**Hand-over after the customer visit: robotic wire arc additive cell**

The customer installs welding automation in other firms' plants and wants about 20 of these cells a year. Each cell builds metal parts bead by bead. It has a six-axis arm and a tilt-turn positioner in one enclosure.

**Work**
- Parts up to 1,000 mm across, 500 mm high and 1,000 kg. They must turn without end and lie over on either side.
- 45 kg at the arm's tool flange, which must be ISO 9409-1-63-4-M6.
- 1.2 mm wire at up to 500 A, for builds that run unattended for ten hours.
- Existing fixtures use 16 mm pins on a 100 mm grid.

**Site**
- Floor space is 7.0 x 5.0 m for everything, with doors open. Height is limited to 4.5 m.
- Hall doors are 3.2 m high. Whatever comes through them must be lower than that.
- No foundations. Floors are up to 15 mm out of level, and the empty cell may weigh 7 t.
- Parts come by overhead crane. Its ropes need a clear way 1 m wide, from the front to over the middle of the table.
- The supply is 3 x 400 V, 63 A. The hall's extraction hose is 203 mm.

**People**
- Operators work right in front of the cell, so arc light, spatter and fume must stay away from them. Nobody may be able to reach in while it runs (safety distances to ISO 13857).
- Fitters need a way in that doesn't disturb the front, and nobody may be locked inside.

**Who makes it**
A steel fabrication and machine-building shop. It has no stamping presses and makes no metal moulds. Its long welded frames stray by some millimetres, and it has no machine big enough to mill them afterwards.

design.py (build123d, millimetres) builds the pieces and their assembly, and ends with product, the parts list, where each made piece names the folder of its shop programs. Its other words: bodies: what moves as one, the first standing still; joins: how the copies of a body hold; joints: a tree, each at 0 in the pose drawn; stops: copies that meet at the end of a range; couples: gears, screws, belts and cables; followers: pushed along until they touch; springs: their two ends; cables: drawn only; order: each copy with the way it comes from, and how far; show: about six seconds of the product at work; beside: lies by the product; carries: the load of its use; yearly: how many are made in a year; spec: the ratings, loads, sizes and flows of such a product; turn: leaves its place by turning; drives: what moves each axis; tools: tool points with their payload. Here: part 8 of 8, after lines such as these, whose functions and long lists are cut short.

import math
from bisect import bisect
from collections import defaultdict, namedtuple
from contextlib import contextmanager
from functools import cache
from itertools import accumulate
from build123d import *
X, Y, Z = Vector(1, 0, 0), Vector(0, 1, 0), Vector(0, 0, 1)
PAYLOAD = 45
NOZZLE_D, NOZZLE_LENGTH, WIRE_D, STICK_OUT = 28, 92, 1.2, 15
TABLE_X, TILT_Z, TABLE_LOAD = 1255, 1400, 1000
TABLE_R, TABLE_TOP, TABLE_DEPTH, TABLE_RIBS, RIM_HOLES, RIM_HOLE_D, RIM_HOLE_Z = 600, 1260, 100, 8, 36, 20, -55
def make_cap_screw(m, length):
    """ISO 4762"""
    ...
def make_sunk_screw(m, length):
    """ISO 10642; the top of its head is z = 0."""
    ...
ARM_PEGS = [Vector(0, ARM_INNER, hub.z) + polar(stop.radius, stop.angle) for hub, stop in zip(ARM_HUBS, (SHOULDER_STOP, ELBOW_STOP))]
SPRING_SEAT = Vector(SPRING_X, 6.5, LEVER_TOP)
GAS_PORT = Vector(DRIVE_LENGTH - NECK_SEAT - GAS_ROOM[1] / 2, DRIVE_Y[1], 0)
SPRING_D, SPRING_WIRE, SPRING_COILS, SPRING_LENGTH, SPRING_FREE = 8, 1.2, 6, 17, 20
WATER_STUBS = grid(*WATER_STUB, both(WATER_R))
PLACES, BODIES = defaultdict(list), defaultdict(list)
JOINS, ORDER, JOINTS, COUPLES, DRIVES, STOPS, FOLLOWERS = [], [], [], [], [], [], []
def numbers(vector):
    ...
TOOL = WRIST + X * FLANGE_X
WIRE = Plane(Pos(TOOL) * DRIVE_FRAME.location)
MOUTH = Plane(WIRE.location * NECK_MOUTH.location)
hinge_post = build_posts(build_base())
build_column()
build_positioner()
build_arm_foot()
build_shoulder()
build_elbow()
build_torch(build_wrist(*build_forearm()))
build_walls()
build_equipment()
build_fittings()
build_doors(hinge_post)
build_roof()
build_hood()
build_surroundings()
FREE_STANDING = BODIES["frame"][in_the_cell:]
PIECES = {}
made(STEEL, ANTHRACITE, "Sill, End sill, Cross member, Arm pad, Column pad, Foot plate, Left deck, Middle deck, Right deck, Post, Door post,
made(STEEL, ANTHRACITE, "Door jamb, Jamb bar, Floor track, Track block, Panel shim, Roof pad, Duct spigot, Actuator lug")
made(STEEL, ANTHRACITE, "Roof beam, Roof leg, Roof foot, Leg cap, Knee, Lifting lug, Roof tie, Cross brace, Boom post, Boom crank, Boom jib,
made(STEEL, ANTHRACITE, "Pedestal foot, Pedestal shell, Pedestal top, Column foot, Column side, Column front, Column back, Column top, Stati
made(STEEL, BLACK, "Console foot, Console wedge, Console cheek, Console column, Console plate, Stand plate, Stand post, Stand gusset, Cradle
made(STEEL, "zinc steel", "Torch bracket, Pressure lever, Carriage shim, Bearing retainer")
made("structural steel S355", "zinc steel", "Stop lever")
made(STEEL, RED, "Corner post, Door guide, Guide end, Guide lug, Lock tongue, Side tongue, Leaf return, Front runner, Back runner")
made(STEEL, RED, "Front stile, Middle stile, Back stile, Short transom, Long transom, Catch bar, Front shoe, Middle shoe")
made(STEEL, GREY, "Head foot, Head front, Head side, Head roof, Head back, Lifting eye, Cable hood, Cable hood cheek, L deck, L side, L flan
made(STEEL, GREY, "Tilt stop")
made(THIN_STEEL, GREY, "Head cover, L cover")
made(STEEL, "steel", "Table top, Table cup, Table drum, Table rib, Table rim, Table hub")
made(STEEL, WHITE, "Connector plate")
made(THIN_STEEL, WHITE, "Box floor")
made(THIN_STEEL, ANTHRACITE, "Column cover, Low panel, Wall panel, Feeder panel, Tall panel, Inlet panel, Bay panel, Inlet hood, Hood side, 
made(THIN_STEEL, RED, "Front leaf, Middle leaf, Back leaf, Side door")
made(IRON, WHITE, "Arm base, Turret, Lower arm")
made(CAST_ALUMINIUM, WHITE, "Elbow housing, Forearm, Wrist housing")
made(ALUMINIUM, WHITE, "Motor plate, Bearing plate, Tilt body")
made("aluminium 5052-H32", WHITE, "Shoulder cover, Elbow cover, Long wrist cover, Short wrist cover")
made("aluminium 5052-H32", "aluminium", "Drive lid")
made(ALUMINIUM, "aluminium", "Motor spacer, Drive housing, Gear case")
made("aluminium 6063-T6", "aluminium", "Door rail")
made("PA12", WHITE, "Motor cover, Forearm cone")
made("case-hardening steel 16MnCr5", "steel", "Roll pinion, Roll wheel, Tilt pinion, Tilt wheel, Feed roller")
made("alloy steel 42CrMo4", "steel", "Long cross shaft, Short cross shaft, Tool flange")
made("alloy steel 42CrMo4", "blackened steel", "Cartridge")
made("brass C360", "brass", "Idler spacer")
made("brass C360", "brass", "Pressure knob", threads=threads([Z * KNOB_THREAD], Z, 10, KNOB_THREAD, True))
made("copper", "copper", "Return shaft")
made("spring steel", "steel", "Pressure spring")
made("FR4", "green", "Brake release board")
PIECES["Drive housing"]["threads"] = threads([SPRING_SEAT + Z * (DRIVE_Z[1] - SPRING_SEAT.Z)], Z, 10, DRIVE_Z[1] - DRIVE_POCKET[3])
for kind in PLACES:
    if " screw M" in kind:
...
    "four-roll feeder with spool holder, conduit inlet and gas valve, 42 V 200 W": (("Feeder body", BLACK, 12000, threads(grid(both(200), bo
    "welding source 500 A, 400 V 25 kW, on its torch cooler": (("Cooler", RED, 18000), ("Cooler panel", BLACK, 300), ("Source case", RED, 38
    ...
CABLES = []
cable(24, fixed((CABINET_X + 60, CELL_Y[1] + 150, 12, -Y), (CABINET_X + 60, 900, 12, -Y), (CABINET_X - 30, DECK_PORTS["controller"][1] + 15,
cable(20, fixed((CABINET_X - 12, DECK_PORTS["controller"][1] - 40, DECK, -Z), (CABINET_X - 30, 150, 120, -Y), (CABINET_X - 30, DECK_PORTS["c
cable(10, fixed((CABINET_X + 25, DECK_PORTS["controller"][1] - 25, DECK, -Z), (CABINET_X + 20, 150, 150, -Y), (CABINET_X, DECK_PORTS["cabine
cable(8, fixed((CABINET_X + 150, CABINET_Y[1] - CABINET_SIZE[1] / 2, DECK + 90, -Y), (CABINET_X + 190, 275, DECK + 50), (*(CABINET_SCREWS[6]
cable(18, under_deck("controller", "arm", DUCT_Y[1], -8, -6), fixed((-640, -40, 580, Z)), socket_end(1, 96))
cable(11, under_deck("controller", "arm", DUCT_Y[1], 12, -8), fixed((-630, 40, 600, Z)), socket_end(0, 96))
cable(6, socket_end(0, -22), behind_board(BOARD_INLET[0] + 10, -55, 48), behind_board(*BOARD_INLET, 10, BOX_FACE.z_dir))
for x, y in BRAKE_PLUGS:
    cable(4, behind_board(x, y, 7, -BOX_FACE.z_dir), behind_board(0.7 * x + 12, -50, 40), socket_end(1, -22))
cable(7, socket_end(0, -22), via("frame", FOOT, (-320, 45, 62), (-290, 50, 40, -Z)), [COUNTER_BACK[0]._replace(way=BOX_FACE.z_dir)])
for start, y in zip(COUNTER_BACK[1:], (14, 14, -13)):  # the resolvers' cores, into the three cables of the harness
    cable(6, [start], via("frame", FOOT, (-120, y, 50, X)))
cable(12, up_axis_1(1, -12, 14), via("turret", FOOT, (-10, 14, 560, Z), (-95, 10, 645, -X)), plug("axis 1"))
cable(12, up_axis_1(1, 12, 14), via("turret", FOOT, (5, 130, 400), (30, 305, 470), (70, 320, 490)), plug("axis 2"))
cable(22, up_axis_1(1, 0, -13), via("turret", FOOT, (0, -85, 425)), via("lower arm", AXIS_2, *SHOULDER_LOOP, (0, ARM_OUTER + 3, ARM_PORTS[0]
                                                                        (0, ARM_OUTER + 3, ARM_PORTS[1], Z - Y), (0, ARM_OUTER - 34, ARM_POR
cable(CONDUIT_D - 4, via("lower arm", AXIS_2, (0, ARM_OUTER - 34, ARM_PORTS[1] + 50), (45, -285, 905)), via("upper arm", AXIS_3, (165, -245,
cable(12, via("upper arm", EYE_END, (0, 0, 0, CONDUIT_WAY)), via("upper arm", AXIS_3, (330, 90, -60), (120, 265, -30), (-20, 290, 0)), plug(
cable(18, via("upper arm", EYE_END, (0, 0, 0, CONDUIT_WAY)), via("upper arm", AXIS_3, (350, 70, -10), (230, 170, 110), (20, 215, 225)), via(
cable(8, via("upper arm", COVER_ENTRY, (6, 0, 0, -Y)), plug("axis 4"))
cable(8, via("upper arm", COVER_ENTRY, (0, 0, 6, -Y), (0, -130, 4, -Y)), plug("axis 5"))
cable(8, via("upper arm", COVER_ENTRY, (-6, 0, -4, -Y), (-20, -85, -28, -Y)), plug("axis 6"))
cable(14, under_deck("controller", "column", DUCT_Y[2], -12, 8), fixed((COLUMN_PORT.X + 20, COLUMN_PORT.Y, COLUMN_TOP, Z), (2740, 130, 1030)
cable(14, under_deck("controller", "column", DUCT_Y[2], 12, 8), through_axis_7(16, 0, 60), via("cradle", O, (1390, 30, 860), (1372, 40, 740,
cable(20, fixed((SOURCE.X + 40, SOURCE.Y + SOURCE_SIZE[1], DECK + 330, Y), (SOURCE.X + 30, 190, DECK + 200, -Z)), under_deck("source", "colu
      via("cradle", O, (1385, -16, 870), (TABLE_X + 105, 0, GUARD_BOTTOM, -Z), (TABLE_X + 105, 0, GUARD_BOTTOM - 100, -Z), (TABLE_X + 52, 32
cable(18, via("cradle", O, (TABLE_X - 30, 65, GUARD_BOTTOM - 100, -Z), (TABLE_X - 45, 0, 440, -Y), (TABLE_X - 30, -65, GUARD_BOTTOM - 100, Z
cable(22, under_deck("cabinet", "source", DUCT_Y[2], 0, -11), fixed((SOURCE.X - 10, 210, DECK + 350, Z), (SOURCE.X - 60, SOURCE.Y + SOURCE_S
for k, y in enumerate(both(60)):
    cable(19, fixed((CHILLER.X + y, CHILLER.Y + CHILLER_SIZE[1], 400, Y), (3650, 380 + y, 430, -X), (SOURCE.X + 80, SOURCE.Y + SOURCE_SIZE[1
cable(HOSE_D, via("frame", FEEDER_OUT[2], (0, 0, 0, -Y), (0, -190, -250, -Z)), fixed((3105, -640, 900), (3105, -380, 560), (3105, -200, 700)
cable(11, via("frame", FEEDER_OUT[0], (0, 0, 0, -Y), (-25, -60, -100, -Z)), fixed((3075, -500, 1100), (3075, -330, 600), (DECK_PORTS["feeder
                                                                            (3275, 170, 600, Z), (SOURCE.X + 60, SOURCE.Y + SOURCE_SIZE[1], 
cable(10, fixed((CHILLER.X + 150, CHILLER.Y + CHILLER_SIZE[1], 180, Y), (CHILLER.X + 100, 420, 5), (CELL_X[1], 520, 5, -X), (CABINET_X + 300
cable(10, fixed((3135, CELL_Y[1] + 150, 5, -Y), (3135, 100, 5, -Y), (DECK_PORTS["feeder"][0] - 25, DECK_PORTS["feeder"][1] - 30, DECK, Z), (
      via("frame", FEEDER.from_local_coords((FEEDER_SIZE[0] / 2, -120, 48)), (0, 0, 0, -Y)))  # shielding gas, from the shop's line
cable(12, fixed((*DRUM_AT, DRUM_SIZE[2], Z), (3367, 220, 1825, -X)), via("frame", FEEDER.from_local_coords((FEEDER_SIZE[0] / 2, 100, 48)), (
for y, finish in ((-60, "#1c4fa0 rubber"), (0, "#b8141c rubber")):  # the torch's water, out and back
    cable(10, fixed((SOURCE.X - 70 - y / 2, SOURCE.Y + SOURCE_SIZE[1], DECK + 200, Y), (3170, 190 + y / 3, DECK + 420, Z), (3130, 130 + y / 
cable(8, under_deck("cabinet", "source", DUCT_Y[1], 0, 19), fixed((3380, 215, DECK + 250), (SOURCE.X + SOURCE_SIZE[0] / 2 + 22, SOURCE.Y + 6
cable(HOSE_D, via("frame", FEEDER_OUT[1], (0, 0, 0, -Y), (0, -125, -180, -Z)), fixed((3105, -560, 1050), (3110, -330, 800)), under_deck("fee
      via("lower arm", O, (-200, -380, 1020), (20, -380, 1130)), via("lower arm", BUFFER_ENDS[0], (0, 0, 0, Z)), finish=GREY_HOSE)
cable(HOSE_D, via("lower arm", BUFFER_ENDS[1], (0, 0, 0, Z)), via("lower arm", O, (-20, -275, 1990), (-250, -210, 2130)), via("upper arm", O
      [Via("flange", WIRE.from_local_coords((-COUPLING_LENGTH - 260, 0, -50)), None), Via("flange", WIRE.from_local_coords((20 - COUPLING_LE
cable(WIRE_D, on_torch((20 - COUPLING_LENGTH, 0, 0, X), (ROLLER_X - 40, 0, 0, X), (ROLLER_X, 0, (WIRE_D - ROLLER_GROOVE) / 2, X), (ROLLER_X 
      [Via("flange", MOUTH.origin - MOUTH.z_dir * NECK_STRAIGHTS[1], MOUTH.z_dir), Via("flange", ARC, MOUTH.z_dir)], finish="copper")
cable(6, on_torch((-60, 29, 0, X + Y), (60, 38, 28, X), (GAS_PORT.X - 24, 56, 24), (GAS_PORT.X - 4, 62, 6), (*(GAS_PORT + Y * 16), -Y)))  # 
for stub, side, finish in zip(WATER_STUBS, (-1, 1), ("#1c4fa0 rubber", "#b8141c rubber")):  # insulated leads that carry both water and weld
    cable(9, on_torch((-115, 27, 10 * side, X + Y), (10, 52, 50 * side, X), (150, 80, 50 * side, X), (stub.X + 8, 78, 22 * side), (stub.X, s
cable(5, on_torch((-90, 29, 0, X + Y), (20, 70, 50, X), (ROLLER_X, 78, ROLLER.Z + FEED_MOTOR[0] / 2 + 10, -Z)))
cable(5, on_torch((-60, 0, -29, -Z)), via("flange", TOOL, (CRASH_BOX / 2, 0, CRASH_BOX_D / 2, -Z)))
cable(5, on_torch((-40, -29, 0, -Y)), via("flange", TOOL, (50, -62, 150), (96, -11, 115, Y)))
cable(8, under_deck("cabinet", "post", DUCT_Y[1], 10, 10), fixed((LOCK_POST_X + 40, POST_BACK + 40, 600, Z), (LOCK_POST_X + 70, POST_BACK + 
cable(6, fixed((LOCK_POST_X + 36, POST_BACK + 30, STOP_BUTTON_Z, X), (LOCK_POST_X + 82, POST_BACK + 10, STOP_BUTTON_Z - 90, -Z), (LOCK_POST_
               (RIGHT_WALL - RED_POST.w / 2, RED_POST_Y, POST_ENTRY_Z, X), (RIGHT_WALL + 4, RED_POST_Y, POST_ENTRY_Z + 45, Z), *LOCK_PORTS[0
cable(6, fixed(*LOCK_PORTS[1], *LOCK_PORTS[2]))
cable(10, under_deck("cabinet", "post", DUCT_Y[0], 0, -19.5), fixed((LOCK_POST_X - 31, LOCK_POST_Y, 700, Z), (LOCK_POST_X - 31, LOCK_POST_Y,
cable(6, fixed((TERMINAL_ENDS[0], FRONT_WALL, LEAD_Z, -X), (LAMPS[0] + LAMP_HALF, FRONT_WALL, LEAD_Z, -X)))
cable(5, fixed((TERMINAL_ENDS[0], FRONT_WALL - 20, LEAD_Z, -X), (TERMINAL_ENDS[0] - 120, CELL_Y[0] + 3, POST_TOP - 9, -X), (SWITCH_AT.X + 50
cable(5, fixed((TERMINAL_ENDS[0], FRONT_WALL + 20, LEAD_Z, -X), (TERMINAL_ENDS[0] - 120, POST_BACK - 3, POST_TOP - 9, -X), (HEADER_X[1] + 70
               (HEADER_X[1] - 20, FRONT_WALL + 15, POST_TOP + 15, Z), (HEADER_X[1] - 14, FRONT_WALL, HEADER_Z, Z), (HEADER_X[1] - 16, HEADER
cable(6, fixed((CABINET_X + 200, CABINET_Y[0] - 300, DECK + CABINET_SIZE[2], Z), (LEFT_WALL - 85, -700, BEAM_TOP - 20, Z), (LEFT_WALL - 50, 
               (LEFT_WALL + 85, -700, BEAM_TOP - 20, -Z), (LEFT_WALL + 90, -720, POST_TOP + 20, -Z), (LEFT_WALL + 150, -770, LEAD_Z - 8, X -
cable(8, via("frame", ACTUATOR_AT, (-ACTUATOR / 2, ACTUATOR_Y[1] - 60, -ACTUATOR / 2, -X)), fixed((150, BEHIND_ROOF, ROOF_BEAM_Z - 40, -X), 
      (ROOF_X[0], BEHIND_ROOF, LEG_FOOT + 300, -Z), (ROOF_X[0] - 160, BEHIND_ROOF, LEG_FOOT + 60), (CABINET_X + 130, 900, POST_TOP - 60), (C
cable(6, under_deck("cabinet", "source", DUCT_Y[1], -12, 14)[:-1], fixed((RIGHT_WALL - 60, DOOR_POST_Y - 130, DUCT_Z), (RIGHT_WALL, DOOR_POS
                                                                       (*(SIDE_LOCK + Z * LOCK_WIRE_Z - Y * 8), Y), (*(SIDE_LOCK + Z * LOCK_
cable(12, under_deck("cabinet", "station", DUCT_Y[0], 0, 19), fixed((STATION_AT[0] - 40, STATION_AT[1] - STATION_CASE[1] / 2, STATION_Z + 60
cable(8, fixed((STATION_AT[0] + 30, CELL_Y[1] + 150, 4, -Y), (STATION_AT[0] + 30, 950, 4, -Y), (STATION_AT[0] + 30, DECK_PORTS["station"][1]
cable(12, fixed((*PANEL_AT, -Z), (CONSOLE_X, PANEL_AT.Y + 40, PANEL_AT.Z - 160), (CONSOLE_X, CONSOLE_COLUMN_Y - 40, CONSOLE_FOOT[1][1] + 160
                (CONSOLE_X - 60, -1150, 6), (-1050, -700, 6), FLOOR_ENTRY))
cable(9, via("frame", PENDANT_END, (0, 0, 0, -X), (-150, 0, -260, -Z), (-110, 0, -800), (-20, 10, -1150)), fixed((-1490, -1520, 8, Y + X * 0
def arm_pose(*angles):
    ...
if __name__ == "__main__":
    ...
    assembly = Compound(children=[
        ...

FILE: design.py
        *[place * make_cap_screw(12, 40) for place in PLACES["Cap screw M12x40"]],  # Cap screw M12x40
        *[place * make_cap_screw(12, 45) for place in PLACES["Cap screw M12x45"]],  # Cap screw M12x45
        *[place * make_cap_screw(12, 60) for place in PLACES["Cap screw M12x60"]],  # Cap screw M12x60
        *[place * make_cap_screw(12, 110) for place in PLACES["Cap screw M12x110"]],  # Cap screw M12x110
        *[place * make_cap_screw(16, 50) for place in PLACES["Cap screw M16x50"]],  # Cap screw M16x50
        *[place * make_cap_screw(16, 55) for place in PLACES["Cap screw M16x55"]],  # Cap screw M16x55
        *[place * make_cap_screw(16, 140) for place in PLACES["Cap screw M16x140"]],  # Cap screw M16x140
        *[place * make_sunk_screw(6, 12) for place in PLACES["Sunk screw M6x12"]],  # Sunk screw M6x12
        *[place * make_sunk_screw(8, 35) for place in PLACES["Sunk screw M8x35"]],  # Sunk screw M8x35
    ])

product = {
    "name": "Robotic wire arc",
    "yearly": 20,
    "pieces": PIECES,
    "bodies": dict(BODIES),
    # Pulleys and pinions are pushed onto keys; the keys and pins carry the torque.
    "joins": JOINS,
    # Each axis has its whole range. The controller keeps the arm out of the walls and the positioner, and the hose pack from winding up.
    # Axes 1 to 3 and the tilt meet their stops 2 degrees beyond it, and are mastered against them; the wrist and the turn are mastered with a dial gauge at the flange's pin and the table's holes.
    # The front leaf is pushed by hand. It draws the other two shut, and once it is locked their catch bars and the face of a shock absorber hold them both ways.
    # At each end of their run one absorber brakes all three leaves, and its thread takes up what the weldments stray. A lock's bolt drops only through its tongue, and the cell runs only with all three dropped.
    "joints": JOINTS,
    # With wire in, the idler rests on the wire, 0.2 above the roller, and presses it with 115 N; the knob raises that to 250 N. Here it rests on the roller
    "stops": STOPS,
    "couples": COUPLES,
    "followers": FOLLOWERS,
    # Stretched out with 45 kg beside the torch, axes 2 and 3 work under their rated torque. The speeds are the most that the motors reach, at part load.
    "drives": DRIVES,
    "tools": [{"on": "Tool flange-1", "at": numbers(TOOL), "payload_kg": PAYLOAD}, {"on": "Table top-1", "at": [TABLE_X, 0, TABLE_TOP], "payload_kg": TABLE_LOAD}],
    "springs": [{"copy": "Pressure spring-1", "from": ["lever", numbers(WIRE.from_local_coords(SPRING_SEAT))], "to": ["flange", numbers(WIRE.from_local_coords(SPRING_SEAT + Z * SPRING_LENGTH))]}],

    # Rails. Mains, 400 V 63 A, reaches the robot's cabinet (24 mm cable) and from there the process cabinet (20 mm), each behind its main switch and fuses.
    #   Every mains cable has an earth core, and the frame its own lead (8 mm) from the earth bar.
    # 560 V DC link, 40 A: eight servo drivers behind two safety contactors. Axes 1 and 2 (30 A peak each), 3 (16 A) and 4 to 6 (5 A each) go by the 18 mm floor cable
    #   and the power socket to the harness (12, 22, 18 and 8 mm); tilt and turn (30 A peak) have a 14 mm hybrid cable each.
    # 24 V 20 A, robot's cabinet: eight brakes (0.5 A each, on the drivers' safe brake outputs, in the motors' cables). Both cores of each of the arm's brakes pass through the
    #   resting contacts of a relay on the brake release board (4 mm leads); its button changes that brake over to the board's own supply (6 mm, fused at 4 A), which is on in set-up mode only.
    #   The arm's resolvers go by the harness and three 6 mm leads to the turn counter, and from there (7 mm) by the signal socket and the 11 mm floor cable to the drivers.
    #   Those of tilt and turn go by their hybrid cables to a counter in the cabinet.
    # 400 V 50 A, process cabinet (its 20 mm cable has 10 mm2 cores): chiller (10 mm) and welding source (22 mm), which feeds the feeder (42 V 5 A, 11 mm) and the torch motor (48 V 3 A, hose pack and 5 mm).
    #   Welding current, 500 A: source, 28 mm hose, feeder, hose pack, two water-cooled 9 mm leads, neck, tip, wire, table, return shaft, brushes, 20 mm lead (120 mm2), source.
    #   The wire drive's housing and motor are dead: inlet guide, liner, roller hub, idler bearing and neck insulate them.
    #   Water: chiller, cooler, 10 mm hoses, feeder, hose pack, the two 9 mm leads, neck.
    #   Gas: 10 mm hose, the feeder's valve, hose pack, 6 mm hose, drive housing, neck, tip holder, nozzle. Air reaches the service station by an 8 mm hose.
    # 24 V 20 A, process cabinet, each branch on its own fuse: terminal (12 mm), pendant (9 mm), service station (12 mm), hood actuator (8 mm), left lamp (6 mm),
    #   and by the terminal box (10 mm) the right lamp (6 mm) and the signal bar (5 mm); scanner, collision sensor and buffer by the hose pack.
    # Field bus: robot's cabinet, process cabinet (10 mm), the source's robot interface (8 mm).
    # Safety inputs, two channels each, in the process cabinet: the stop buttons of console (12 mm) and pendant (9 mm); the inner one and, by the terminals in its case, both front locks (8 and 6 mm);
    #   the side door's lock (6 mm); the door switch (5 mm), by its own terminals in the terminal box and its own cores in the 10 mm cable. The safety bus (10 mm) takes them to the robot's cabinet;
    #   they open both contactors, close the brakes and stop the source.
    "cables": CABLES,
    # Screws go in with medium thread locker, and the joint faces of the gear rooms and the keyway of the tilt wheel with liquid gasket; the rooms are filled with gear grease.
    "order": ORDER,
    "beside": FREE_STANDING,
    "carries": [{"on": ["Table top-1"], "newtons": round(TABLE_LOAD * 9.81)}],
    "show": [
        {"move": arm_pose(-11, -16, 48, -9, 8, 10), "seconds": 1.4},
        {"move": {**arm_pose(-10, -19, 43, -8, 17, 10), "turn": 360, "wire feed": 1440}, "seconds": 2.2, "steady": True},
        {"move": {**arm_pose(-10, -20, 33, -30, 36, 50), "tilt": 25}, "seconds": 1},
        {"move": {"turn": 540, "wire feed": 2160}, "seconds": 1, "steady": True},
        {"move": {**arm_pose(0, 0, 0, 0, 0, 0), "tilt": 0}, "seconds": 1.2},
    ],
    "spec": {
        "grams": 5760000,
        "volts": 400,
        "flows": [{"of": "argon", "bar": 0.1, "in": numbers(WIRE.from_local_coords(GAS_PORT + Y * 12)), "out": numbers(MOUTH.from_local_coords((6.5, 0, NOZZLE_LENGTH - 3))), "bore": 2},
                  {"of": "water", "bar": 4, "in": numbers(WIRE.from_local_coords(WATER_STUBS[0] - Y * 2)), "out": numbers(WIRE.from_local_coords(WATER_STUBS[1] - Y * 2)), "bore": 2}],
    },
}
